Hand-over after the visit to a builder of packaging machines.

They need an in-line planetary gearbox, a speed reducer that bolts between a servo motor and a feed axis. The motors run at 3,000 rpm and the axes at 150 rpm. They expect to take 1,500 a year.

What they ask for:
- Ratio exactly 20:1, because their controllers are set for it.
- 35 Nm at the output continuously, and 60 Nm at an emergency stop.
- Backlash at the output of 15 arcmin at most.
- A belt pulley on the output shaft: 200 N sideways at the middle of its 30 mm length, and 180 N of thrust either way.
- Nothing may stand outside the motor's 60 x 60 mm outline. At most 145 mm from motor face to shaft tip, and at most 1.5 kg, because the unit rides on a moving arm.
- 10,000 running hours without being opened or greased. The hall is at 0 to 40 °C, and the case may reach 80 °C.
- IP65 once mounted, since the machines are hosed down.

Motor side, fixed by their motors:
- Plain shaft, 14 mm diameter, 30 mm long, no key.
- Pilot 50 mm, 3 mm high.
- Four M4 screws from the motor's side, on a 70 mm circle at 45 degrees.
- Their fitters mount the motor on site with hand keys. They must be able to change it without opening the gears.

Machine side, fixed by their frames:
- Pilot 50 g6, 3 mm high.
- Four 5.5 mm holes on a 70 mm circle at 45 degrees, with M5 bolts put in from the gearbox's side.
- Shaft 14 g6, 30 mm long, its tip 35 mm from the flange face, with a 5 mm wide key and an M5 thread in the end.

**Design reasoning**

**What the numbers mean inside**

At 35 Nm out the motor gives about 1.9 Nm, if I expect 94% efficiency. An emergency stop asks 3.2 Nm of it. The ring has to hold the difference between output and input torque, about 57 Nm at 60 Nm. The sideways load sits 20 mm in front of the flange face, so the output bearings see a long lever.

**Twenty to one inside a 60 mm square**

One stage would be simplest. With a 12-tooth sun, 20:1 needs a ring of 228 teeth and planets of 108. Three such planets would have their centres 104 modules apart and tips 110 modules across, so they collide. I take two stages, 5:1 and 4:1.

Both stages share one ring. M3 threads on a 53 mm circle and a 47 mm centring bore leave room for 72 teeth of module 0.6, pitch diameter 43.2 mm. The first stage has an 18-tooth sun and 27-tooth planets: 1 + 72/18 = 5. The second has 24 and 24: 1 + 72/24 = 4. Sun plus ring teeth divide by three in both, so three planets space evenly.

The other order, 4:1 then 5:1, gives the last stage the 18-tooth sun. Its flank stress comes out about 9% higher at the same width. The last stage decides the gearbox, so it keeps the bigger sun.

At 35 Nm each second planet puts 35,000/(3 x 14.4) = 810 N on its pin and 405 N on each mesh. With planets 14 mm wide, root stress is 405/(14 x 0.6) times a form factor near 3, about 145 MPa. Flank stress at the sun is near 850 MPa, or 1,020 with load factors, against about 1,150 allowed. That is an estimate, and it is why suns and planets are carburised 20MnCr5. The first planets carry about a quarter of the load and are 6 mm wide.

**Planets that share, on bearings that fit**

A second planet measures 12.9 mm across its roots. A bought needle bearing of 10 mm outside diameter would leave a 1.45 mm rim. I let the planet's bore and the pin be the raceways, with 16 loose 1.5 mm needles between them. The rim is then 1.78 mm. The pins are 100Cr6 at 60 HRC.

The second pins need support at both ends. Held at one end, 810 N acting 7.6 mm out would lean the planet about 0.02 mm across its width, much of its 0.032 mm of ring backlash. So the output shaft carries a cage with two cheeks, all one piece of 42CrMo4, and the planets enter through windows. The first pins carry only 216 N, 3.6 mm out, so a plain carrier plate with one-sided pins will do.

The first carrier and the second sun form one body with no bearing. Their gears centre them, which lets the three planets of each stage even out their loads. Spur teeth give no thrust, so 0.25 mm of end play each way, between a hardened button and a spring-steel washer, is enough of a guide.

For backlash I thin each gear tooth by 0.012 mm and widen the ring's spaces by 0.02. With 0.01 mm of needle play, each planet centre can move (0.032 + 0.024)/2 + 0.01 = 0.038 mm. That is 9.1 arcmin in the second stage, plus 9.7/4 from the first: 11.5 arcmin.

**A short pair of bearings under a pulley**

There is no room for a bearing around the cage, so both output bearings, 6003-2RS, sit in front of it with centres about 11.5 mm apart. The front one carries 200 x 34/11.5 = 590 N. One circlip in the bore between the outer rings takes thrust both ways. The spacer between the inner rings is 1.38 mm against the circlip's 1.5, which preloads the pair back to back with roughly 300 N and takes out the bearings' play. A shim on the shaft's shoulder takes up play at its circlip.

**Holding a plain motor shaft**

With no key, friction must carry the torque. The input hub is slit on both sides, and a separate collar with one M4 screw closes it. At 4.5 Nm the screw pulls about 5.6 kN. Counting only that force on two sides, at friction 0.1, gives 2 x 0.1 x 5,600 x 0.007 = 7.8 Nm against 3.2. The fitter reaches the screw through a side hole, which a taper plug then seals. A spring pin keeps the slack collar on the hub and in line. The first sun is pressed into the hub's other end.

**The case**

The ring could sit inside an aluminium sleeve, but at 80 °C the sleeve would grow some 0.035 mm more than a 48 mm steel ring and let go of a light press fit. I make the ring the middle of the case, clamped between aluminium ends. Eight M3 screws at the front, at 1.6 Nm, pull about 2.7 kN each. Friction holds 8 x 2,700 x 0.12 x 0.0265 = 69 Nm against 60, with the motor's reaction. Four long M3 screws hold the adapter and rear cover. The three end pieces come to about 113 cm³, so in steel they would add nearly 0.6 kg and break the mass limit.

**Making 1,500 a year**

Most round faces of the end pieces are fits or joints that would be turned anyway, so I turn them from bar instead of casting them. The housing's bearing seat and ring spigot share one chucking, because they set the planets true to the ring. The ring is turned from quenched and tempered tube, broached right through, then nitrided. Suns and planets are hobbed and carburised, and the hob must run right through each of them. Planet bores and end faces are ground after hardening. The carrier's holes are reamed in one set-up. The cage's are reamed in line through both cheeks after the journals are ground, to 0.02 mm. Pins and button are turned, hardened and ground. Planet washers, 18,000 a year, are stamped. The single thrust washer is laser-cut.

Bearings, needles, circlips, shim, spring pin, key, plug and screws are bought.

**Putting it together**

1. Press the button into the shaft, slide the greased planets into their windows and press in their pins.
2. Fit circlip, bearings and spacer to the housing, press in the shaft and fit its circlip.
3. Slide the ring over the planets and tighten the eight screws.
4. Slide in the first carrier with its planets and the second sun.
5. Close with the rear cover, which already holds bearing, hub and first sun.
6. Add collar, pin, clamp screw, adapter, rear screws, plug and key.

The case joints get sealant, and about 10 ml of grease stays in for life.

**Check against the brief**

- Ratio: met, 5 x 4 = 20.
- 35 Nm: the teeth hold by calculation, at 1,020 of about 1,150 MPa on the sun's flanks. At 40 Nm it is about 1,090, too close for an estimate, so a rating of 40 needs a full gear calculation.
- 60 Nm stop: tooth roots hold by calculation, at about 250 of some 600 MPa. The case joint has only 15% in hand, less than the usual spread of screw pull, so it needs dowel pins. The second sun's flanks reach about 1,340 MPa with load factors, above the long-running limit but only briefly. The key is the other tight spot: 60,000/7 = 8.6 kN on a flank of about 15 x 2.1 mm is 270 MPa. Both are to be worked out with the buyer's number of stops and pulley material, then tested.
- Backlash: 11.5 of 15 arcmin at nominal sizes, to be measured on each unit.
- Side load and thrust: the bearings carry them by calculation; the gears under side load are to be tested. At 35 Nm a belt pulls over 200 N on any pulley under 350 mm, so the buyer must confirm that load. The ring mesh has 0.032/(2 tan 20°) = 0.044 mm of radial room, and I estimate that tolerances and side load take 0.043. Needle play adds only 0.005, so tight spots must be looked for at run-in, and the ring's tooth spaces widened if any show.
- Outline: met, 60 x 60 mm. Length: met, 130.5 of 145 mm. Mass: met, about 1.3 of 1.5 kg.
- 10,000 hours: the second needle sets come to about 45,000 hours together. The front output bearing, at about 1 kN with preload and thrust, comes to about 24,000. Grease life is to be tested.
- 80 °C: the aluminium seats lose their 0.02 mm grip on the bearings at 60 to 70 °C. Above that only retaining compound holds the outer rings. Its hold when hot, and whether the case stays below 80 °C with 35 W of loss at 35 Nm, must be worked out, then tested. Lithium grease suits 0 °C.
- IP65: to be tested. It rests on sealant, the taper plug, the bearings' own rubber seals and a motor joint seal that isn't in the model yet. If the output leaks, the housing needs a lip seal.
- Motor face: met, with bore 14.01 mm, reach 31, recess 50.02 x 4 and M4 on 70. Machine face: met, with pilot 49.98 x 3 mm, 5.5 mm holes on 70, shaft 13.99 x 30, tip at 35, 5 mm key and M5. Changing the motor: met, with 3 and 5 mm hand keys and the rear cover closed.

Two more trade-offs are mine. Tooth flanks are not finished after hardening, so planets are matched in sets and noise is checked at run-in. The M3 heads press straight on the aluminium with about 180 to 230 MPa, so their torque must be kept.

design.py (build123d, millimetres) builds the pieces and their assembly, and ends with product, the parts list, where each made piece names the folder of its shop programs. Its other words: bodies: what moves as one, the first standing still; joins: how the copies of a body hold; joints: a tree, each at 0 in the pose drawn; couples: gears, screws, belts and cables; order: each copy with the way it comes from, and how far; show: about six seconds of the product at work; stands: false if it is held, hung or bolted down; mounted: what a wall, door or bench holds; planet: wheels on a carrier; part_of: the larger machine; yearly: how many are made in a year; spec: the ratings, loads, sizes and flows of such a product; fills: oil, gas, sand, potting or vacuum in a vessel, not drawn; tolerances: datums, sizes and fits that matter, by piece.

FILE: design.py
"""In-line planetary gearbox, 60 frame: two spur stages in one ring, 20:1, 40 N m. Drawn upright on its motor face."""
from math import acos, asin, cos, degrees, radians, sin, sqrt, tan

from build123d import *


# Fits and edges
EDGE = 0.3  # usual chamfer
SLIP, SPIGOT_PLAY = 0.03, 0.01  # clearance of collar and adapter (H7/f7), and of the spigots that centre the ring (H6/g6)
JOURNAL_GRIP, SEAT_GRIP = 0.005, 0.02  # interference of bearings on steel (k5) and in aluminium (N7)
PIN_GRIP, SUN1_GRIP, SUN2_GRIP = 0.02, 0.037, 0.025  # interference of pins (r6), of the first sun (top of u6) and of the second
PIN1_BAND, PIN2_BAND, PIN_POSITION = [-0.005, 0.003], [-0.001, 0.008], 0.02  # r6 about the pins' sizes; zone of their holes
LEAD_L, LEAD_ANGLE = 0.6, 15  # lead-in of the planet pins
FLOAT, CARRIER_FLOAT = 0.1, 0.25  # end play on each side of a planet, and of the first carrier
RELIEF_W, RELIEF = 1, 0.4  # grinding relief at a shoulder: width, and what it takes off the diameter

# Bought parts
OUT_BEARING = OUT_BORE, OUT_OD, OUT_W = 17, 35, 10  # 6003-2RS
IN_BEARING = IN_BORE, IN_OD, IN_W = 20, 42, 12  # 6004-2RS
OUT_SEAT, IN_SEAT = OUT_OD - SEAT_GRIP, IN_OD - SEAT_GRIP
RACE, SEAL_T, SEAL_SUNK, SEAL_PLAY = 0.27, 0.8, 0.3, 0.06  # a ring's share of the section; its seal; no balls drawn
OUT_SHAFT_CLIP = dict(groove=16.2, t=1, back=2.3, lug=3.8, hole=1.7, gap=3.3)  # DIN 471 17 x 1
IN_SHAFT_CLIP = dict(groove=19, t=1.2, back=2.6, lug=4, hole=2, gap=3.6)  # DIN 471 20 x 1.2
OUT_BORE_CLIP = dict(groove=37, t=1.5, back=3.4, lug=5.4, hole=2.5, gap=6.8)  # DIN 472 35 x 1.5
IN_BORE_CLIP = dict(groove=44.5, t=1.75, back=4.1, lug=5.9, hole=2.5, gap=7.1)  # DIN 472 42 x 1.75
CLIP_PLAY = 0.1  # a groove is this much wider than its circlip
M3 = dict(d=3, pitch=0.5, clear=3.4, head=5.5, key=2.5, thread=7, drilled=9)  # ISO 4762
M4 = dict(d=4, pitch=0.7, clear=4.5, head=7, key=3, thread=8, drilled=11)  # ISO 4762
M5 = dict(d=5, pitch=0.8, mouth=8, thread=12.5, drilled=17)  # DIN 332 D centre hole
M10 = dict(d=10, pitch=1, key=5, thread=13, drilled=20)  # DIN 906
FRONT_SCREW_L, REAR_SCREW_L, CLAMP_SCREW_L, PLUG_L = 20, 35, 12, 8
NEEDLE_D, NEEDLES, NEEDLE_PLAY = 1.5, 16, 0.01  # DIN 5402: a full ring in each planet, and its radial play
SHIM_D, SHIM_T = 24, 0.5  # DIN 988, picked to leave no play under the shaft's circlip
COLLAR_PIN_D, COLLAR_PIN_L, COLLAR_PIN_WALL, COLLAR_PIN_SLOT = 2, 8, 0.4, 0.25  # ISO 8752

# Gears
MODULE, PRESSURE_ANGLE = 0.6, 20
THINNING, RING_THINNING = 0.012, 0.02  # of each tooth; with the needles' play the output has under 12 arcmin of backlash
RING_TEETH, PLANETS = 72, 3
SUN1_TEETH, SUN2_TEETH = 18, 24
PLANET1_TEETH, PLANET2_TEETH = (RING_TEETH - SUN1_TEETH) // 2, (RING_TEETH - SUN2_TEETH) // 2
RATIO1, RATIO2 = 1 + RING_TEETH / SUN1_TEETH, 1 + RING_TEETH / SUN2_TEETH
ORBIT1, ORBIT2 = MODULE * (SUN1_TEETH + PLANET1_TEETH) / 2, MODULE * (SUN2_TEETH + PLANET2_TEETH) / 2
PLANET1_W, PLANET2_W, SUN1_W, SUN2_W = 6, 14, 9, 18.5
SUN1_SHANK_D, SUN1_SHANK_L = 8, 7
SUN2_SHANK_D, SUN2_SHANK_L, SPLINE_BORE = 14.4, 4.8, 13.2  # its teeth run on, topped, as a spline in the carrier
RING_BORE = 42.2  # tips shortened to clear the planets' roots
PIN_HOLE = 6.3  # the needles just close their ring on a pin of this size
PIN_D = PIN_HOLE + PIN_GRIP
PLANET_BORE = PIN_D + 2 * NEEDLE_D + NEEDLE_PLAY
WASHER_D, WASHER_BORE, WASHER_T = 12, 6.5, 0.5
PIN_HEAD_D, PIN_HEAD_T, PIN_STEM_D, PIN_STEM_L = 10, 1, 5, 4.8  # first pins
PIN1_L = PLANET1_W + 2 * (WASHER_T + FLOAT)  # from head to shoulder
CARRIER_D, CARRIER_T, MOUTH = 40, 5, 0.2  # mouth: chamfer of a pin's hole, and radius at the pin's roots
THRUST_D, THRUST_BORE, THRUST_T, THRUST_RECESS = 42.6, 13, 0.5, 1
LUG_W, LUG_REACH, NOTCH_W = 4.6, 23, 5  # the thrust washer's lug lies in a notch of the cover
BUTTON_D, BUTTON_T, BUTTON_STEM_D, BUTTON_STEM_L, BUTTON_HOLE_L = 6, 1, 4, 4, 6

# Case
SQUARE, BODY_D, BOLT_CIRCLE = 60, 60, 70
ADAPTER_H, COVER_H, RING_H, HOUSING_H = 22, 16, 37.5, 20
RING_EDGE = 0.5
SPIGOT_D, SPIGOT_H, SPIGOT_BORE, RECESS_H = 47, 2, 43, 2.5
SPIGOT = SPIGOT_D - SPIGOT_PLAY
SCREW_CIRCLE, SCREW_SPREAD = 53, 10
BOLT_ANGLES = range(45, 360, 90)
FRONT_ANGLES = [corner + side * SCREW_SPREAD for corner in BOLT_ANGLES for side in (-1, 1)]
REAR_ANGLES = [corner + 22.5 for corner in BOLT_ANGLES]
FRONT_SINK_D, FRONT_SINK = 7, 4.5
REAR_SINK_D, REAR_SINK = 6.5, 8  # the heads lie behind the motor's pilot
# Output face: planetary square 60, pilot 50 g6
FLANGE_D, FLANGE_T, BOLT_HOLE, PILOT_D, PILOT_H = 80, 10, 5.5, 49.98, 3
NECK_D = BODY_D - 0.2  # cleans up inside the square bar
CAGE_ROOM = 0.6
MOTOR_RECESS_D, MOTOR_RECESS_H, MOTOR_BORE, MOTOR_REACH = 50.02, 4, 14.01, 31
ADAPTER_D, ADAPTER_TOP_D, ADAPTER_CORNER_H, ADAPTER_ROUND = 79, 62, 16.5, 1
ADAPTER_BORE, COVER_BORE, COVER_SEAT = 38, 37, 15
COVER_NOSE, NOSE_RECESS = 3, 3.5  # the motor-side spigot leaves the edge that DIN 472 asks beyond the groove
PORT_OFFSET, PORT_Z, PLUG_SUNK = 10, 12, 3  # side hole for the key of the clamp screw

# Input hub and clamp
HUB_Z, HUB_NOSE_D, HUB_FLANGE_D, HUB_FLANGE_T, HUB_SLIT_L = 6, 16, 24, 1.5, 15
COLLAR_D, COLLAR_W, SLIT_W = 32, 12, 1.2
CLAMP_OFFSET, CLAMP_SEAT, CLAMP_POCKET_W = 11, 5, 7.5
COLLAR_PIN_TIP, HUB_PIN_HOLE = 7.2, 2.2  # the collar's pin ends in the hub's wall, clear of the motor's shaft
BALANCE_D, BALANCE_R, BALANCE_ANGLES = 4.5, 12, (55, 90)  # offset the slit and the screw's pocket

# Output shaft: keyed shaft 14 g6, key DIN 6885 A
SHAFT_D, SHAFT_L, SHAFT_OUT, SHAFT_CHAMFER, SHAFT_FILLET = 13.99, 30, 35, 0.8, 0.5
KEY_W, KEY_L, KEY_FROM_TIP, KEYWAY_DEPTH = 5, 20, 3, 3
KEYWAY_W = KEY_W - PIN_GRIP
KEY_ANGLE, CLIP_ANGLE = -40, -20
CAGE_D, CAGE_H, CAGE_BORE, CHEEK_T = 41, 22, 17, 3
SHOULDER_D, CAGE_GAP = 21, 1  # gap: from the cage to the rear bearing
# The spacer between the inner rings is ground thinner than the circlip between the outer ones, for 300 N of preload
SPACER_BORE, SPACER_T = 17.1, 1.38
WINDOW_W, WINDOW_R, WINDOW_FLOOR = 20, 3.5, 4
WINDOW_H = PLANET2_W + 2 * (WASHER_T + FLOAT)
PLANET_ANGLES = range(0, 360, 360 // PLANETS)
CARRIER_ANGLE = KEY_ANGLE * RATIO2 + 180 / SUN2_TEETH  # the second sun in mesh with its planets

# Heights above the motor face
RING_Z = ADAPTER_H + COVER_H
HOUSING_Z = RING_Z + RING_H
FACE_Z = HOUSING_Z + HOUSING_H
IN_BEARING_Z = ADAPTER_H + COVER_SEAT - IN_W
SUN1_Z = IN_BEARING_Z + IN_W + HUB_FLANGE_T
THRUST_Z = RING_Z + SPIGOT_H - THRUST_RECESS
PIN1_Z = THRUST_Z + THRUST_T + CARRIER_FLOAT + PIN_HEAD_T
PLANET1_Z = PIN1_Z + FLOAT + WASHER_T
CARRIER_Z = PLANET1_Z + PLANET1_W + WASHER_T + FLOAT
SUN2_Z = CARRIER_Z + CARRIER_T
CAGE_Z = HOUSING_Z - CAGE_H
PLANET2_Z = CAGE_Z + CHEEK_T + FLOAT + WASHER_T
OUT_BEARING_ZS = [HOUSING_Z + CAGE_GAP + k * (OUT_W + OUT_BORE_CLIP["t"]) for k in (0, 1)]
SPACER_Z = OUT_BEARING_ZS[1] - (OUT_BORE_CLIP["t"] + SPACER_T) / 2
INNER_RING_ZS = [SPACER_Z - OUT_W, SPACER_Z + SPACER_T]
SHIM_Z, SHAFT_CLIP_Z = INNER_RING_ZS[0] - SHIM_T, INNER_RING_ZS[1] + OUT_W

# Heights within a piece
HOUSING_TOP, HOUSING_GROOVE = HOUSING_H + PILOT_H, CAGE_GAP + OUT_W
COVER_TOP, COVER_GROOVE = COVER_H + SPIGOT_H, COVER_SEAT - IN_W - IN_BORE_CLIP["t"] - CLIP_PLAY
HUB_L, HUB_BORE_L = SUN1_Z - HUB_Z, MOTOR_REACH - HUB_Z
HUB_SHOULDER, HUB_GROOVE = HUB_L - HUB_FLANGE_T, IN_BEARING_Z - HUB_Z - IN_SHAFT_CLIP["t"] - CLIP_PLAY
SHAFT_TIP = FACE_Z + SHAFT_OUT - CAGE_Z
SHAFT_STEP, SHAFT_SHOULDER, SHAFT_GROOVE = SHAFT_TIP - SHAFT_L, SHIM_Z - CAGE_Z, SHAFT_CLIP_Z - CLIP_PLAY - CAGE_Z
KEY_MIDDLE, WINDOW_MIDDLE = SHAFT_TIP - KEY_FROM_TIP - KEY_L / 2, CHEEK_T + WINDOW_H / 2
CAGE_FLOOR = SUN2_Z + SUN2_W + CARRIER_FLOAT + BUTTON_T - CAGE_Z

UP = (Align.CENTER, Align.CENTER, Align.MIN)


def polar(radius, angle):
    return radius * cos(radians(angle)), radius * sin(radians(angle))


def on_circle(diameter, angles, z):
    return [(*polar(diameter / 2, angle), z) for angle in angles]


def half_section(*corners):
    """Sketch of a turned piece. A corner is (diameter, z) or (diameter, z, chamfer)."""
    with BuildSketch(Plane.XZ) as sketch:
        with BuildLine():
            Polyline([(d / 2, z) for d, z, *_ in corners], close=True)
        make_face()
        for d, z, size in (corner for corner in corners if len(corner) == 3):
            chamfer(sketch.vertices().sort_by_distance((d / 2, z, 0))[0], size)
    return sketch.sketch


def groove(seat_d, z, clip):
    """Corners of a circlip's groove, from z upward."""
    top = z + clip["t"] + CLIP_PLAY
    return (seat_d, z), (clip["groove"], z), (clip["groove"], top), (seat_d, top)


def relief_under(seat_d, z):
    """Corners of the grinding relief under a shoulder at z."""
    return (seat_d, z - RELIEF_W), (seat_d - RELIEF, z - RELIEF_W), (seat_d - RELIEF, z)


def lead_in(d, z, way):
    """Corners of the taper on a pin that ends at z and runs on up (1) or down (-1)."""
    return (d - 2 * LEAD_L * tan(radians(LEAD_ANGLE)), z), (d, z + way * LEAD_L)


def tapped_hole(size):
    CounterBoreHole((size["d"] - size["pitch"]) / 2, size["d"] / 2, size["thread"], size["drilled"])


def toothed(teeth, inner, flank_from, flank_to, outer, thinning):
    """Sketch with involute flanks between two radii, joined by arcs that reach inner and outer. A tooth points along x."""
    pitch_r, step = MODULE * teeth / 2, 360 / teeth
    base_r = pitch_r * cos(radians(PRESSURE_ANGLE))

    def involute(radius):
        angle = acos(min(base_r / radius, 1))
        return degrees(tan(angle) - angle)

    radii = [flank_from + (flank_to - flank_from) * share for share in (0, 0.1, 0.3, 0.6, 1)]
    flank = [(r, step / 4 - degrees(thinning / 2 / pitch_r) + involute(pitch_r) - involute(r)) for r in radii]
    with BuildSketch() as sketch:
        with BuildLine():
            for middle in (k * step for k in range(teeth)):
                rise = Spline([polar(r, middle - half) for r, half in flank])
                fall = Spline([polar(r, middle + half) for r, half in flank])
                ThreePointArc(rise @ 1, polar(outer, middle), fall @ 1)
                ThreePointArc(fall @ 0, polar(inner, middle + step / 2), polar(flank_from, middle + step - flank[0][1]))
        make_face()
    return sketch.sketch


def tip_d(teeth):
    return MODULE * (teeth + 2)


def spur_teeth(teeth, outer=None):
    pitch_r = MODULE * teeth / 2
    outer = outer or pitch_r + 1.2 * MODULE  # on a gear the turned blank gives the tips
    return toothed(teeth, pitch_r - 1.25 * MODULE, pitch_r * cos(radians(PRESSURE_ANGLE)), outer, outer, THINNING)


def carrier_spline():
    return spur_teeth(SUN2_TEETH, SUN2_SHANK_D / 2)


def ring_teeth():
    pitch_r = MODULE * RING_TEETH / 2
    return toothed(RING_TEETH, RING_BORE / 2, RING_BORE / 2, pitch_r + 1.05 * MODULE, pitch_r + 1.25 * MODULE, -RING_THINNING)


def make_output_housing():
    neck = HOUSING_H - FLANGE_T
    with BuildPart() as housing:
        revolve(half_section(
            (SPIGOT_BORE, -SPIGOT_H), (SPIGOT_BORE, CAGE_ROOM), (OUT_SEAT, CAGE_ROOM, EDGE),
            *groove(OUT_SEAT, HOUSING_GROOVE, OUT_BORE_CLIP), (OUT_SEAT, HOUSING_TOP, EDGE),
            (PILOT_D, HOUSING_TOP, EDGE), (PILOT_D, HOUSING_H), (FLANGE_D, HOUSING_H, EDGE), (FLANGE_D, neck, EDGE),
            (NECK_D, neck), (NECK_D, 0, EDGE), (SPIGOT, 0), (SPIGOT, -SPIGOT_H, EDGE)))
        Box(SQUARE, SQUARE, 3 * HOUSING_H, mode=Mode.INTERSECT)
        with Locations(on_circle(BOLT_CIRCLE, BOLT_ANGLES, HOUSING_H)):
            Hole(BOLT_HOLE / 2)
        with Locations(on_circle(SCREW_CIRCLE, FRONT_ANGLES, HOUSING_TOP)):
            CounterBoreHole(M3["clear"] / 2, FRONT_SINK_D / 2, PILOT_H + FRONT_SINK)
    return housing.part


def make_ring_gear():
    core = RING_BORE - 1
    with BuildPart() as ring:
        revolve(half_section(
            (SPIGOT_D, 0, EDGE), (BODY_D, 0, RING_EDGE), (BODY_D, RING_H, RING_EDGE), (SPIGOT_D, RING_H, EDGE),
            (SPIGOT_D, RING_H - RECESS_H), (core, RING_H - RECESS_H), (core, RECESS_H), (SPIGOT_D, RECESS_H)))
        with Locations(on_circle(SCREW_CIRCLE, FRONT_ANGLES, RING_H)):
            tapped_hole(M3)
        with Locations(on_circle(SCREW_CIRCLE, REAR_ANGLES, 0)), Locations(Rot(180, 0, 0)):
            tapped_hole(M3)
        extrude(ring_teeth(), RING_H, dir=(0, 0, 1), mode=Mode.SUBTRACT)
    return ring.part


def make_rear_cover():
    floor = COVER_TOP - THRUST_RECESS
    with BuildPart() as cover:
        revolve(half_section(
            (IN_SEAT, -COVER_NOSE, EDGE), *groove(IN_SEAT, COVER_GROOVE, IN_BORE_CLIP), (IN_SEAT, COVER_SEAT),
            (COVER_BORE, COVER_SEAT), (COVER_BORE, floor), (SPIGOT_BORE, floor), (SPIGOT_BORE, COVER_TOP),
            (SPIGOT, COVER_TOP, EDGE), (SPIGOT, COVER_H), (BODY_D, COVER_H, EDGE),
            (BODY_D, 0, EDGE), (SPIGOT_D - SLIP, 0), (SPIGOT_D - SLIP, -COVER_NOSE, EDGE)))
        with Locations((LUG_REACH, 0, floor)):
            Box(NOTCH_W, NOTCH_W, THRUST_RECESS, align=UP, mode=Mode.SUBTRACT)
        with Locations(on_circle(SCREW_CIRCLE, REAR_ANGLES, COVER_H)):
            Hole(M3["clear"] / 2)
    return cover.part


def make_motor_adapter():
    with BuildPart() as adapter:
        revolve(half_section(
            (MOTOR_RECESS_D, 0, EDGE), (ADAPTER_D, 0, EDGE), (ADAPTER_D, ADAPTER_CORNER_H), (ADAPTER_TOP_D, ADAPTER_H),
            (SPIGOT_D, ADAPTER_H, EDGE), (SPIGOT_D, ADAPTER_H - NOSE_RECESS), (ADAPTER_BORE, ADAPTER_H - NOSE_RECESS),
            (ADAPTER_BORE, MOTOR_RECESS_H), (MOTOR_RECESS_D, MOTOR_RECESS_H)))
        fillet(adapter.edges().filter_by_position(Axis.Z, ADAPTER_CORNER_H - EDGE, ADAPTER_CORNER_H + EDGE), ADAPTER_ROUND)
        Box(SQUARE, SQUARE, 3 * ADAPTER_H, mode=Mode.INTERSECT)
        with Locations(on_circle(BOLT_CIRCLE, BOLT_ANGLES, 0)), Locations(Rot(180, 0, 0)):
            tapped_hole(M4)
        with Locations(on_circle(SCREW_CIRCLE, REAR_ANGLES, 0)), Locations(Rot(180, 0, 0)):
            CounterBoreHole(M3["clear"] / 2, REAR_SINK_D / 2, REAR_SINK)
        with Locations(Location((-SQUARE / 2, -PORT_OFFSET, PORT_Z), (0, -90, 0))):
            tapped_hole(M10)
    return adapter.part


def make_input_hub():
    seat, nose = IN_BORE + JOURNAL_GRIP, HUB_NOSE_D - SLIP
    with BuildPart() as hub:
        revolve(half_section(
            (MOTOR_BORE, 0, EDGE), (nose, 0, EDGE), (nose, COLLAR_W), (seat, COLLAR_W, EDGE),
            *groove(seat, HUB_GROOVE, IN_SHAFT_CLIP), *relief_under(seat, HUB_SHOULDER),
            (HUB_FLANGE_D, HUB_SHOULDER), (HUB_FLANGE_D, HUB_L, EDGE),
            (SUN1_SHANK_D, HUB_L, EDGE), (SUN1_SHANK_D, HUB_BORE_L), (MOTOR_BORE, HUB_BORE_L)))
        Box(SLIT_W, HUB_FLANGE_D, HUB_SLIT_L, align=UP, mode=Mode.SUBTRACT)
        with Locations(Location((0, 0, COLLAR_W / 2), (0, -90, 0))):
            Cylinder(HUB_PIN_HOLE / 2, HUB_NOSE_D, align=UP, mode=Mode.SUBTRACT)
    return hub.part


def make_clamp_collar():
    """With its screw slack, a radial pin keeps it on the hub, slit over slit."""
    with BuildPart() as collar:
        Cylinder(COLLAR_D / 2, COLLAR_W)
        Hole(HUB_NOSE_D / 2)
        chamfer(collar.edges().filter_by(GeomType.CIRCLE), EDGE)
        with Locations(on_circle(2 * BALANCE_R, BALANCE_ANGLES, 0)):
            Hole(BALANCE_D / 2)
        with Locations(Rot(0, -90, 0)):
            Cylinder(COLLAR_PIN_D / 2, COLLAR_D, align=UP, mode=Mode.SUBTRACT)
        with Locations((0, -COLLAR_D / 2)):
            Box(SLIT_W, COLLAR_D, COLLAR_W, mode=Mode.SUBTRACT)
        with Locations(Location((0, -CLAMP_OFFSET, 0), (0, -90, 0))):
            Hole(M4["d"] / 2)  # the thread, in the far jaw
            Cylinder(M4["clear"] / 2, COLLAR_D, align=UP, mode=Mode.SUBTRACT)
        with BuildSketch(Plane.YZ.offset(-CLAMP_SEAT)):
            SlotCenterPoint((-COLLAR_D / 2, 0), (-CLAMP_OFFSET, 0), CLAMP_POCKET_W)  # pocket of the head, open to the rim
        extrude(amount=-COLLAR_D / 2, mode=Mode.SUBTRACT)
    return collar.part


def sun(teeth, width, shank, shank_l):
    with BuildPart() as gear:
        revolve(half_section((0, -shank_l), (shank, -shank_l, EDGE), *relief_under(shank, 0),
                             (tip_d(teeth), 0), (tip_d(teeth), width, EDGE), (0, width)))
        extrude(spur_teeth(teeth), width + shank_l, both=True, mode=Mode.INTERSECT)
    return gear.part


def planet(teeth, width):
    with BuildPart() as gear:
        Cylinder(tip_d(teeth) / 2, width, align=UP)
        chamfer(gear.edges().filter_by(GeomType.CIRCLE), EDGE)
        Hole(PLANET_BORE / 2)
        extrude(spur_teeth(teeth), 2 * width, both=True, mode=Mode.INTERSECT)
    return gear.part


def make_first_sun():
    return sun(SUN1_TEETH, SUN1_W, SUN1_SHANK_D + SUN1_GRIP, SUN1_SHANK_L)


def make_second_sun():
    return sun(SUN2_TEETH, SUN2_W, SUN2_SHANK_D + SUN2_GRIP, SUN2_SHANK_L)


def make_first_planet():
    return planet(PLANET1_TEETH, PLANET1_W)


def make_second_planet():
    return planet(PLANET2_TEETH, PLANET2_W)


def make_first_pin():
    """Its shoulder seats on the carrier and sets the planet's end play; its head runs against the thrust washer."""
    stem, tip = PIN_STEM_D + PIN_GRIP, -PIN1_L - PIN_STEM_L
    with BuildPart() as pin:
        revolve(half_section((0, tip), *lead_in(stem, tip, 1), (stem, -PIN1_L), (PIN_D, -PIN1_L), (PIN_D, 0),
                             (PIN_HEAD_D, 0), (PIN_HEAD_D, PIN_HEAD_T, EDGE), (0, PIN_HEAD_T)))
        fillet([pin.edges().filter_by(GeomType.CIRCLE).sort_by_distance((0, 0, z))[0] for z in (-PIN1_L, 0)], MOUTH)
    return pin.part


def make_second_pin():
    with BuildPart() as pin:
        revolve(half_section((0, CAGE_H), *lead_in(PIN_D, CAGE_H, -1), (PIN_D, 0, MOUTH), (0, 0)))
    return pin.part


def make_first_carrier():
    with BuildPart() as carrier:
        Cylinder(CARRIER_D / 2, CARRIER_T, align=UP)
        Hole(SPLINE_BORE / 2)
        chamfer(carrier.edges().filter_by(GeomType.CIRCLE), EDGE)
        with PolarLocations(ORBIT1, PLANETS), Locations(Rot(180, 0, 0)):
            CounterSinkHole(PIN_STEM_D / 2, PIN_STEM_D / 2 + MOUTH, counter_sink_angle=90)
        extrude(carrier_spline(), CARRIER_T, dir=(0, 0, 1), mode=Mode.SUBTRACT)
    return carrier.part


def make_output_shaft():
    """Shaft and planet cage in one piece; both cheeks carry the pins."""
    seat = OUT_BORE + JOURNAL_GRIP
    with BuildPart() as shaft:
        revolve(half_section(
            (0, CAGE_FLOOR), (CAGE_BORE, CAGE_FLOOR), (CAGE_BORE, 0, EDGE), (CAGE_D, 0, EDGE), (CAGE_D, CAGE_H, EDGE),
            (SHOULDER_D, CAGE_H), (SHOULDER_D, SHAFT_SHOULDER), (seat - RELIEF, SHAFT_SHOULDER),
            (seat - RELIEF, SHAFT_SHOULDER + RELIEF_W), (seat, SHAFT_SHOULDER + RELIEF_W),
            *groove(seat, SHAFT_GROOVE, OUT_SHAFT_CLIP), (seat, SHAFT_STEP, EDGE),
            (SHAFT_D, SHAFT_STEP), (SHAFT_D, SHAFT_TIP, SHAFT_CHAMFER), (0, SHAFT_TIP)))
        fillet(shaft.edges().filter_by(GeomType.CIRCLE).sort_by_distance((0, 0, SHAFT_STEP))[0], SHAFT_FILLET)
        with PolarLocations(ORBIT2, PLANETS), Locations(Rot(180, 0, 0)):
            CounterSinkHole(PIN_HOLE / 2, PIN_HOLE / 2 + MOUTH, counter_sink_angle=90)
        for angle in PLANET_ANGLES:
            with BuildSketch(Plane.YZ.rotated((0, 0, angle)).offset(WINDOW_FLOOR)), Locations((0, WINDOW_MIDDLE)):
                RectangleRounded(WINDOW_W, WINDOW_H, WINDOW_R)
            extrude(amount=CAGE_D / 2, mode=Mode.SUBTRACT)
        with BuildSketch(Plane.YZ.offset(SHAFT_D / 2 - KEYWAY_DEPTH)), Locations((0, KEY_MIDDLE)):
            SlotOverall(KEY_L, KEYWAY_W, rotation=90)
        extrude(amount=KEY_W, mode=Mode.SUBTRACT)
        with Locations((0, 0, SHAFT_TIP)):
            tapped_hole(M5)
            CounterSinkHole(M5["d"] / 2, M5["mouth"] / 2, M5["thread"], 60)
        with Locations((0, 0, CAGE_FLOOR)):
            Cylinder(BUTTON_STEM_D / 2, BUTTON_HOLE_L, align=UP, mode=Mode.SUBTRACT)
    return shaft.part


def make_thrust_button():
    stem = BUTTON_STEM_D + PIN_GRIP
    with BuildPart() as button:
        revolve(half_section((0, -BUTTON_STEM_L), (stem, -BUTTON_STEM_L, EDGE), *relief_under(stem, 0),
                             (BUTTON_D, 0), (BUTTON_D, BUTTON_T, EDGE), (0, BUTTON_T)))
    return button.part


def washer(outer_d, bore, thickness):
    with BuildPart() as ring:
        Cylinder(outer_d / 2, thickness, align=UP)
        Hole(bore / 2)
    return ring.part


def make_planet_washer():
    return washer(WASHER_D, WASHER_BORE, WASHER_T)


def make_bearing_spacer():
    return washer(SHOULDER_D, SPACER_BORE, SPACER_T)


def make_thrust_washer():
    with BuildPart() as plate:
        with BuildSketch():
            Circle(THRUST_D / 2)
            Rectangle(LUG_REACH, LUG_W, align=(Align.MIN, Align.CENTER))
            Circle(THRUST_BORE / 2, mode=Mode.SUBTRACT)
        extrude(amount=THRUST_T)
    return plate.part


def make_bearing(bore, outer_d, width):
    """Inner ring, outer ring with the room of the balls, and one of the two rubber seals."""
    seal_bore, seal_d = bore + RACE * (outer_d - bore), outer_d - RACE * (outer_d - bore)
    with BuildPart() as inner:
        revolve(half_section((bore, 0, EDGE), (seal_bore - SEAL_PLAY, 0), (seal_bore - SEAL_PLAY, width), (bore, width, EDGE)))
    with BuildPart() as outer:
        floor = SEAL_SUNK + SEAL_T
        revolve(half_section((seal_bore, floor), (seal_d, floor), (seal_d, 0), (outer_d, 0, EDGE),
                             (outer_d, width, EDGE), (seal_d, width), (seal_d, width - floor), (seal_bore, width - floor)))
    return inner.part, outer.part, washer(seal_d, seal_bore, SEAL_T)


def make_needle_set(width):
    middle, film = (PIN_D + PLANET_BORE) / 4, NEEDLE_D / 3  # the grease between the loose needles joins them
    with BuildPart() as needles:
        with BuildSketch():
            Circle(middle + film / 2)
            Circle(middle - film / 2, mode=Mode.SUBTRACT)
            with PolarLocations(middle, NEEDLES):
                Circle(NEEDLE_D / 2)
        extrude(amount=width / 2 - FLOAT, both=True)
    return needles.part


def make_shaft_circlip(groove, t, back, lug, hole, gap):
    inner, across = groove / 2, gap / 2 + hole
    with BuildPart() as clip:
        with BuildSketch() as flat:
            with Locations((0, 0.2 * back)):
                Circle(inner + 0.8 * back)  # off centre: the ring thins towards its lugs
            with Locations((0, -inner)):
                Rectangle(gap + 4 * hole, 2 * lug)
            Circle(inner + lug, mode=Mode.INTERSECT)
            Circle(inner, mode=Mode.SUBTRACT)
            Rectangle(gap, groove, align=(Align.CENTER, Align.MAX), mode=Mode.SUBTRACT)
            fillet(flat.vertices(), 0.15 * back)
            with Locations((0, -sqrt((inner + lug - hole) ** 2 - across**2))), GridLocations(2 * across, 0, 2, 1):
                Circle(hole / 2, mode=Mode.SUBTRACT)
        extrude(amount=t)
    return clip.part


def make_bore_circlip(groove, t, back, lug, hole, gap):
    outer = groove / 2
    reach = outer - lug + hole
    turn = degrees(asin((gap / 2 + hole) / reach))
    with BuildPart() as clip:
        with BuildSketch():
            Circle(outer)
            with Locations((0, -0.2 * back)):
                Circle(outer - 0.8 * back, mode=Mode.SUBTRACT)  # off centre: the ring thins towards its lugs
            with PolarLocations(outer, 2, -90 - turn, 4 * turn):
                RectangleRounded(2 * lug, 2 * hole, 0.8 * hole)
            Circle(outer, mode=Mode.INTERSECT)
            Rectangle(gap, groove, align=(Align.CENTER, Align.MAX), mode=Mode.SUBTRACT)
            with PolarLocations(reach, 2, -90 - turn, 4 * turn):
                Circle(hole / 2, mode=Mode.SUBTRACT)
        extrude(amount=t)
    return clip.part


def make_screw(size, length):
    with BuildPart() as screw:
        revolve(half_section((0, -length), (size["d"], -length, EDGE), (size["d"], 0),
                             (size["head"], 0), (size["head"], size["d"], EDGE), (0, size["d"])))
        with BuildSketch(Plane.XY.offset(size["d"])):
            RegularPolygon(size["key"] / 2, 6, major_radius=False)
        extrude(amount=-0.55 * size["d"], mode=Mode.SUBTRACT)
    return screw.part


def make_access_plug():
    """Its taper thread binds and seals in the side hole; a hexagon key takes it out."""
    lead = 0.6 * M10["pitch"]
    with BuildPart() as plug:
        revolve(half_section((0, -PLUG_L), (M10["d"], -PLUG_L, lead), (M10["d"], 0, lead), (0, 0)))
        with BuildSketch():
            RegularPolygon(M10["key"] / 2, 6, major_radius=False)
        extrude(amount=-PLUG_L / 2, mode=Mode.SUBTRACT)
    return plug.part


def make_collar_pin():
    with BuildPart() as pin:
        Cylinder(COLLAR_PIN_D / 2, COLLAR_PIN_L, align=UP)
        chamfer(pin.edges().filter_by(GeomType.CIRCLE), COLLAR_PIN_WALL / 2)
        Hole(COLLAR_PIN_D / 2 - COLLAR_PIN_WALL)
        with Locations((COLLAR_PIN_D / 2, 0)):
            Box(COLLAR_PIN_D, COLLAR_PIN_SLOT, COLLAR_PIN_L, align=UP, mode=Mode.SUBTRACT)
    return pin.part


def make_key():
    with BuildPart() as key:
        with BuildSketch():
            SlotOverall(KEY_L, KEY_W)
        extrude(amount=KEY_W)
        chamfer(key.faces().filter_by(Axis.Z).edges(), EDGE)
    return key.part


def planet_places(orbit, teeth, carrier_angle, z):
    """Each planet turned as far as it has rolled round the ring."""
    angles = [carrier_angle + angle for angle in PLANET_ANGLES]
    return [Location((*polar(orbit, angle), z), (0, 0, angle * (1 - RING_TEETH / teeth))) for angle in angles]


def seal_places(z, width):
    return Pos(0, 0, z + SEAL_SUNK), Pos(0, 0, z + width - SEAL_SUNK - SEAL_T)


if __name__ == "__main__":
    out_inner, out_outer, out_seal = make_bearing(*OUT_BEARING)
    in_inner, in_outer, in_seal = make_bearing(*IN_BEARING)
    front_screw, rear_screw = make_screw(M3, FRONT_SCREW_L), make_screw(M3, REAR_SCREW_L)
    first_planet, first_pin, first_needles = make_first_planet(), make_first_pin(), make_needle_set(PLANET1_W)
    second_planet, second_pin, second_needles = make_second_planet(), make_second_pin(), make_needle_set(PLANET2_W)
    planet_washer = make_planet_washer()
    first = planet_places(ORBIT1, PLANET1_TEETH, CARRIER_ANGLE, PLANET1_Z)
    second = planet_places(ORBIT2, PLANET2_TEETH, KEY_ANGLE, PLANET2_Z)
    carrier, output = Rot(0, 0, CARRIER_ANGLE), Location((0, 0, CAGE_Z), (0, 0, KEY_ANGLE))
    assembly = Compound(children=[
        Pos(0, 0, HOUSING_Z) * make_output_housing(),  # Output housing-1
        Pos(0, 0, RING_Z) * make_ring_gear(),  # Ring gear-1
        Pos(0, 0, ADAPTER_H) * make_rear_cover(),  # Rear cover-1
        Pos(0, 0, 0) * make_motor_adapter(),  # Motor adapter-1
        Location((PLUG_SUNK - SQUARE / 2, -PORT_OFFSET, PORT_Z), (0, -90, 0)) * make_access_plug(),  # Access plug-1
        *[Pos(at) * front_screw for at in on_circle(SCREW_CIRCLE, FRONT_ANGLES, FACE_Z - FRONT_SINK)],  # Front screw
        *[Location(at, (180, 0, 0)) * rear_screw for at in on_circle(SCREW_CIRCLE, REAR_ANGLES, REAR_SINK)],  # Rear screw
        Pos(0, 0, HUB_Z) * make_input_hub(),  # Input hub-1
        Pos(0, 0, PORT_Z) * make_clamp_collar(),  # Clamp collar-1
        Location((-COLLAR_PIN_TIP, 0, PORT_Z), (0, -90, 0)) * make_collar_pin(),  # Collar pin-1
        Location((-CLAMP_SEAT, -CLAMP_OFFSET, PORT_Z), (0, -90, 0)) * make_screw(M4, CLAMP_SCREW_L),  # Clamp screw-1
        Pos(0, 0, IN_BEARING_Z) * in_inner,  # Input bearing inner ring-1
        Pos(0, 0, IN_BEARING_Z) * in_outer,  # Input bearing outer ring-1
        *[place * in_seal for place in seal_places(IN_BEARING_Z, IN_W)],  # Input bearing seal
        Pos(0, 0, IN_BEARING_Z - IN_SHAFT_CLIP["t"]) * make_shaft_circlip(**IN_SHAFT_CLIP),  # Hub circlip-1
        Pos(0, 0, IN_BEARING_Z - IN_BORE_CLIP["t"]) * make_bore_circlip(**IN_BORE_CLIP),  # Cover circlip-1
        Pos(0, 0, THRUST_Z) * make_thrust_washer(),  # Thrust washer-1
        Location((0, 0, SUN1_Z), (0, 0, CARRIER_ANGLE * RATIO1)) * make_first_sun(),  # First sun gear-1
        *[place * first_planet for place in first],  # First planet gear
        *[place * Pos(0, 0, PLANET1_W / 2) * first_needles for place in first],  # First needle set
        *[place * Pos(0, 0, z) * planet_washer for place in first for z in (-WASHER_T - FLOAT, PLANET1_W + FLOAT)],  # Planet washer
        *[carrier * Location(at, (180, 0, 0)) * first_pin for at in on_circle(2 * ORBIT1, PLANET_ANGLES, PIN1_Z)],  # First pin
        carrier * Pos(0, 0, CARRIER_Z) * make_first_carrier(),  # First carrier-1
        carrier * Pos(0, 0, SUN2_Z) * make_second_sun(),  # Second sun gear-1
        *[place * second_planet for place in second],  # Second planet gear
        *[place * Pos(0, 0, PLANET2_W / 2) * second_needles for place in second],  # Second needle set
        *[place * Pos(0, 0, z) * planet_washer for place in second for z in (-WASHER_T - FLOAT, PLANET2_W + FLOAT)],  # Planet washer
        *[output * Pos(at) * second_pin for at in on_circle(2 * ORBIT2, PLANET_ANGLES, 0)],  # Second pin
        output * make_output_shaft(),  # Output shaft-1
        output * Location((0, 0, CAGE_FLOOR), (180, 0, 0)) * make_thrust_button(),  # Thrust button-1
        output * Location((SHAFT_D / 2 - KEYWAY_DEPTH, 0, KEY_MIDDLE), (0, 90, 0)) * make_key(),  # Parallel key-1
        Pos(0, 0, SHIM_Z) * washer(SHIM_D, SPACER_BORE, SHIM_T),  # Bearing shim-1
        Pos(0, 0, SPACER_Z) * make_bearing_spacer(),  # Bearing spacer-1
        *[Pos(0, 0, z) * out_inner for z in INNER_RING_ZS],  # Output bearing inner ring
        *[Pos(0, 0, z) * out_outer for z in OUT_BEARING_ZS],  # Output bearing outer ring
        *[place * out_seal for z in OUT_BEARING_ZS for place in seal_places(z, OUT_W)],  # Output bearing seal
        Pos(0, 0, HOUSING_Z + HOUSING_GROOVE) * make_bore_circlip(**OUT_BORE_CLIP),  # Housing circlip-1
        Location((0, 0, SHAFT_CLIP_Z), (0, 0, CLIP_ANGLE)) * make_shaft_circlip(**OUT_SHAFT_CLIP),  # Shaft circlip-1
    ])

ABOVE, BELOW = [0, 0, 1], [0, 0, -1]
EACH = range(1, PLANETS + 1)
ALUMINIUM, ALLOY, GEAR_STEEL, HARD = "aluminium 6061-T6", "alloy steel 42CrMo4", "case-hardening steel 20MnCr5", "bearing steel 100Cr6"
OUT_UNIT, IN_UNIT = "ball bearing 6003-2RS C3, 17 x 35 x 10", "ball bearing 6004-2RS C3, 20 x 42 x 12"
NEEDLE_UNIT = f"full-complement needle bearing: {NEEDLES} loose rollers DIN 5402"
CLIP = {"material": "spring steel", "finish": "blackened steel", "flexible": True}


def copies(name, last=PLANETS, first=1):
    return [f"{name}-{k}" for k in range(first, last + 1)]


def bearing_copies(name, k):
    return [f"{name} inner ring-{k}", f"{name} outer ring-{k}", *copies(f"{name} seal", 2 * k, 2 * k - 1)]


def put(names, way, travel):
    return {"put": names, "from": way, "travel": travel}


def hinge(body, on, at):
    return {"name": body, "type": "hinge", "on": on, "moves": body, "at": at, "axis": ABOVE}


def pin_holes(orbit, z):
    return [{"at": list(at), "size": "H7", "position": PIN_POSITION} for at in on_circle(2 * orbit, PLANET_ANGLES, z)]


product = {
    "name": "Planetary gearbox, 60 frame, 20:1",
    "yearly": 1500,
    "pieces": {
        # Only the housing's sides stay black: its bore is masked, and face and pilot are turned bright after anodising
        "Output housing": {"folder": "output_housing", "material": ALUMINIUM, "finish": "black anodised"},
        "Ring gear": {"folder": "ring_gear", "material": ALLOY, "finish": "nickel"},  # plated outside only
        "Rear cover": {"folder": "rear_cover", "material": ALUMINIUM, "finish": "black anodised"},
        "Motor adapter": {"folder": "motor_adapter", "material": ALUMINIUM, "finish": "black anodised"},
        "Input hub": {"folder": "input_hub", "material": ALLOY, "finish": "steel"},
        "Clamp collar": {"folder": "clamp_collar", "material": ALLOY, "finish": "blackened steel"},
        "First sun gear": {"folder": "first_sun", "material": GEAR_STEEL, "finish": "steel"},
        "Second sun gear": {"folder": "second_sun", "material": GEAR_STEEL, "finish": "steel"},
        "First planet gear": {"folder": "first_planet", "material": GEAR_STEEL, "finish": "steel"},
        "Second planet gear": {"folder": "second_planet", "material": GEAR_STEEL, "finish": "steel"},
        "First pin": {"folder": "first_pin", "material": HARD, "finish": "steel"},
        "Second pin": {"folder": "second_pin", "material": HARD, "finish": "steel"},
        "First carrier": {"folder": "first_carrier", "material": "steel C45", "finish": "steel"},
        "Output shaft": {"folder": "output_shaft", "material": ALLOY, "finish": "steel"},
        "Thrust button": {"folder": "thrust_button", "material": HARD, "finish": "steel"},
        "Thrust washer": {"folder": "thrust_washer", "material": "spring steel", "finish": "steel"},
        "Planet washer": {"folder": "planet_washer", "material": "spring steel", "finish": "steel"},
        "Bearing spacer": {"folder": "bearing_spacer", "material": "steel C45", "finish": "steel"},
        "Output bearing inner ring": {"bought": OUT_UNIT, "material": HARD, "finish": "steel", "grams": 11},
        "Output bearing outer ring": {"bought": OUT_UNIT, "material": HARD, "finish": "steel", "grams": 27},
        "Output bearing seal": {"bought": OUT_UNIT, "material": "rubber NBR", "finish": "black rubber", "grams": 0.5},
        "Input bearing inner ring": {"bought": IN_UNIT, "material": HARD, "finish": "steel", "grams": 19},
        "Input bearing outer ring": {"bought": IN_UNIT, "material": HARD, "finish": "steel", "grams": 48},
        "Input bearing seal": {"bought": IN_UNIT, "material": "rubber NBR", "finish": "black rubber", "grams": 0.8},
        "First needle set": {"bought": f"{NEEDLE_UNIT} 1.5 x 5.8", "material": HARD, "finish": "steel", "grams": 1.3},
        "Second needle set": {"bought": f"{NEEDLE_UNIT} 1.5 x 13.8", "material": HARD, "finish": "steel", "grams": 3.1},
        "Bearing shim": {"bought": "shim ring 17 x 24 x 0.5, steel, DIN 988", "material": "steel strip, cold rolled", "finish": "steel", "grams": 0.9},
        "Collar pin": {"bought": "slotted spring pin ISO 8752 2 x 8, heavy duty, 2.82 kN", "grams": 0.12, **CLIP},
        "Access plug": {"bought": "taper screw plug DIN906 M10x1, steel, hexagon socket 5", "material": "mild steel S235",
                        "finish": "blackened steel", "grams": 3.9,
                        "threads": [{"male": True, "d": M10["d"], "pitch": M10["pitch"], "taper": "1:16", "from": [0, 0, 0], "to": [0, 0, -PLUG_L]}]},
        "Shaft circlip": {"bought": "shaft circlip DIN 471 17 x 1, groove 16.2 x 1.1", "grams": 0.8, **CLIP},
        "Hub circlip": {"bought": "shaft circlip DIN 471 20 x 1.2, groove 19 x 1.3", "grams": 1.3, **CLIP},
        "Housing circlip": {"bought": "bore circlip DIN 472 35 x 1.5, groove 37 x 1.6", "grams": 3.3, **CLIP},
        "Cover circlip": {"bought": "bore circlip DIN 472 42 x 1.75, groove 44.5 x 1.85", "grams": 5.4, **CLIP},
        "Parallel key": {"bought": "parallel key DIN6885 A 5 x 5 x 20, steel C45", "material": "steel C45", "finish": "steel", "grams": 3.7},
        # Grade 12.9: the M3 take threadlocker and 1.6 N m, the clamp screw 4.5 N m once the motor is in
        "Front screw": {"bought": f"ISO4762 M3x{FRONT_SCREW_L}", "finish": "blackened steel"},
        "Rear screw": {"bought": f"ISO4762 M3x{REAR_SCREW_L}", "finish": "blackened steel"},
        "Clamp screw": {"bought": f"ISO4762 M4x{CLAMP_SCREW_L}", "finish": "blackened steel"},
    },
    # The planet washers lie loose and may creep round; the needles circle at 0.6 of their planets' speed
    "bodies": {
        "case": ["Output housing-1", "Ring gear-1", "Rear cover-1", "Motor adapter-1"],
        "input": ["Input hub-1", "Clamp collar-1", "Collar pin-1", "Clamp screw-1", "First sun gear-1",
                  "Input bearing inner ring-1", "Hub circlip-1"],
        "carrier": ["First carrier-1", "Second sun gear-1", *copies("First pin"), *copies("Planet washer", 6)],
        "output": ["Output shaft-1", "Parallel key-1", "Thrust button-1", "Shaft circlip-1", *copies("Second pin"),
                   *copies("Planet washer", 12, 7), *copies("Output bearing inner ring", 2), "Bearing spacer-1", "Bearing shim-1"],
        **{f"first planet {k}": [f"First planet gear-{k}", f"First needle set-{k}"] for k in EACH},
        **{f"second planet {k}": [f"Second planet gear-{k}", f"Second needle set-{k}"] for k in EACH},
    },
    "joins": [
        ["Collar pin-1", "Clamp collar-1", "press"],
        ["Clamp collar-1", "Input hub-1", "clamp"],
        ["First sun gear-1", "Input hub-1", "press"],
        ["Second sun gear-1", "First carrier-1", "press"],  # tight on the spline's tips; its flanks carry the torque
        ["Thrust button-1", "Output shaft-1", "press"],
        ["Parallel key-1", "Output shaft-1", "press"],
        ["Input bearing inner ring-1", "Input hub-1", "press"],
        ["Input bearing outer ring-1", "Rear cover-1", "press"],
        *[[name, "First carrier-1", "press"] for name in copies("First pin")],
        *[[name, "Output shaft-1", "press"] for name in copies("Second pin") + copies("Output bearing inner ring", 2)],
        *[[name, "Output housing-1", "press"] for name in copies("Output bearing outer ring", 2)],
        # The circlips have no barb: they are sprung into their grooves with pliers
        ["Shaft circlip-1", "Output shaft-1", "snap"],
        ["Hub circlip-1", "Input hub-1", "snap"],
        ["Housing circlip-1", "Output housing-1", "snap"],
        ["Cover circlip-1", "Rear cover-1", "snap"],
    ],
    "joints": [
        hinge("input", "case", [0, 0, IN_BEARING_Z + IN_W / 2]),
        hinge("carrier", "case", [0, 0, SUN2_Z]),  # it has no bearing: it floats, centred by its gears
        hinge("output", "case", [0, 0, OUT_BEARING_ZS[1]]),
        *[hinge(f"first planet {k}", "carrier", [*polar(ORBIT1, CARRIER_ANGLE + angle), PLANET1_Z + PLANET1_W / 2]) for k, angle in zip(EACH, PLANET_ANGLES)],
        *[hinge(f"second planet {k}", "output", [*polar(ORBIT2, KEY_ANGLE + angle), PLANET2_Z + PLANET2_W / 2]) for k, angle in zip(EACH, PLANET_ANGLES)],
    ],
    "couples": [
        {"follows": "carrier", "drive": "input", "ratio": 1 / RATIO1, "planet": True, "between": ["First planet gear-1", "First sun gear-1"]},
        {"follows": "output", "drive": "carrier", "ratio": 1 / RATIO2, "planet": True, "between": ["Second planet gear-1", "Second sun gear-1"]},
        *[{"follows": f"first planet {k}", "drive": "carrier", "ratio": -RING_TEETH / PLANET1_TEETH, "planet": True,
           "between": [f"First planet gear-{k}", "Ring gear-1"]} for k in EACH],
        *[{"follows": f"second planet {k}", "drive": "output", "ratio": -RING_TEETH / PLANET2_TEETH, "planet": True,
           "between": [f"Second planet gear-{k}", "Ring gear-1"]} for k in EACH],
    ],
    "order": [
        # Planets are matched in sets. A second planet is built up in grease on a short dummy pin, which its own pin pushes out
        *[{"group": f"planet {k}", "steps": [
            {"put": [f"Planet washer-{5 + 2 * k}"]},
            put([f"Second planet gear-{k}"], ABOVE, 15),
            put([f"Second needle set-{k}"], ABOVE, 15),
            put([f"Planet washer-{6 + 2 * k}"], ABOVE, 15)]} for k in EACH],
        {"group": "output stage", "steps": [
            {"put": ["Output shaft-1"]},
            put(["Thrust button-1"], BELOW, 30),
            *[put([f"@planet {k}"], [*polar(1, KEY_ANGLE + angle), 0], 25) for k, angle in zip(EACH, PLANET_ANGLES)],
            put(copies("Second pin"), BELOW, 25),  # a flat ram stops on the cage's face
            put(["Bearing shim-1"], ABOVE, 60)]},
        *[{"group": f"pin {k}", "steps": [
            {"put": [f"First pin-{k}"]},
            put([f"Planet washer-{2 * k - 1}"], ABOVE, 20),
            put([f"First planet gear-{k}"], ABOVE, 20),
            put([f"First needle set-{k}"], ABOVE, 20),
            put([f"Planet washer-{2 * k}"], ABOVE, 20)]} for k in EACH],
        {"group": "first stage", "steps": [
            {"put": ["First carrier-1"]},
            put(["Second sun gear-1"], ABOVE, 15),
            *[put([f"@pin {k}"], BELOW, 15) for k in EACH]]},
        # All three bearings are pressed in by the outer ring, with retaining compound that holds them when hot
        {"group": "input end", "steps": [
            {"group": "hub", "steps": [{"put": ["Input hub-1"]}, put(["First sun gear-1"], ABOVE, 15)]},
            {"put": ["Rear cover-1"]},
            put(bearing_copies("Input bearing", 1), BELOW, 25),
            put(["Cover circlip-1"], BELOW, 15),
            put(["@hub"], ABOVE, 40),  # the inner ring stands on a sleeve
            put(["Hub circlip-1"], BELOW, 25),
            put(["Thrust washer-1"], ABOVE, 15)]},
        {"put": ["Output housing-1"]},
        put(["Housing circlip-1"], ABOVE, 20),
        put(bearing_copies("Output bearing", 1), BELOW, 20),
        put(["Bearing spacer-1"], ABOVE, 20),
        put(bearing_copies("Output bearing", 2), ABOVE, 20),
        put(["@output stage"], BELOW, 65),  # the front inner ring stands on a sleeve, whose sprung pilot centres the spacer
        put(["Shaft circlip-1"], ABOVE, 40),
        # Gears are greased and turned into mesh as they go in; the case's joints are degreased and get anaerobic sealant
        put(["Ring gear-1"], BELOW, 30),
        put(copies("Front screw", 8), ABOVE, 30),
        put(["@first stage"], BELOW, 40),
        put(["@input end"], BELOW, 20),
        put(["Clamp collar-1"], BELOW, 20),
        put(["Collar pin-1"], [-1, 0, 0], 15),  # driven to depth with a stepped punch
        put(["Clamp screw-1"], [-1, 0, 0], 25),
        put(["Motor adapter-1"], BELOW, 25),
        put(copies("Rear screw", 4), BELOW, 50),
        put(["Access plug-1"], [-1, 0, 0], 15),
        put(["Parallel key-1"], [*polar(1, KEY_ANGLE), 0], 10),
    ],
    "tolerances": {
        "Output housing": {"features": [{"at": [-SPIGOT / 2, 0, -SPIGOT_H / 2], "size": "h6"}]},
        "Rear cover": {"features": [{"at": [-SPIGOT / 2, 0, COVER_H + SPIGOT_H / 2], "size": "h6"}]},
        "First pin": {"features": [{"at": [(PIN_STEM_D + PIN_GRIP) / 2, 0, -PIN1_L - PIN_STEM_L / 2], "size": PIN1_BAND}]},
        "Second pin": {"features": [{"at": [PIN_D / 2, 0, CAGE_H / 2], "size": PIN2_BAND}]},
        "First carrier": {"features": pin_holes(ORBIT1, CARRIER_T / 2)},
        "Output shaft": {"features": pin_holes(ORBIT2, CHEEK_T / 2) + pin_holes(ORBIT2, CAGE_H - CHEEK_T / 2)},
    },
    "show": [{"move": {"input": 360 * RATIO1 * RATIO2}, "seconds": 6, "steady": True}],
    "part_of": "servo drive",
    "stands": False,
    "mounted": ["Output housing-1"],
    "fills": [{"in": "Ring gear-1", "of": "lithium grease", "litres": 0.01}],
    "spec": {
        # IP65 needs the sealant at the case's joints, which is not drawn, and a sealed motor joint
        "size": [SQUARE, SQUARE, FACE_Z + SHAFT_OUT], "grams": 1300, "ip": 65,
        "mates": [["Output housing-1", "planetary square 60"], ["Output shaft-1", "keyed shaft 14"], ["Output shaft-1", "M5"],
                  ["Motor adapter-1", "servo 60 input"]],
        "work": [{"drive": "input", "by": "motor", "out": "output", "travel": 360 / (RATIO1 * RATIO2), "newtons": 40000, "rated": 2130}],
        "loads": [{"joint": "output", "newton_metres": 40},
                  {"on": "Output shaft-1", "newtons": 240, "way": [1, 0, 0], "at": [0, 0, FACE_Z + SHAFT_OUT - SHAFT_L / 2]},
                  {"on": "Output shaft-1", "newtons": 220, "way": BELOW, "at": [0, 0, FACE_Z + SHAFT_OUT]}],
    },
}
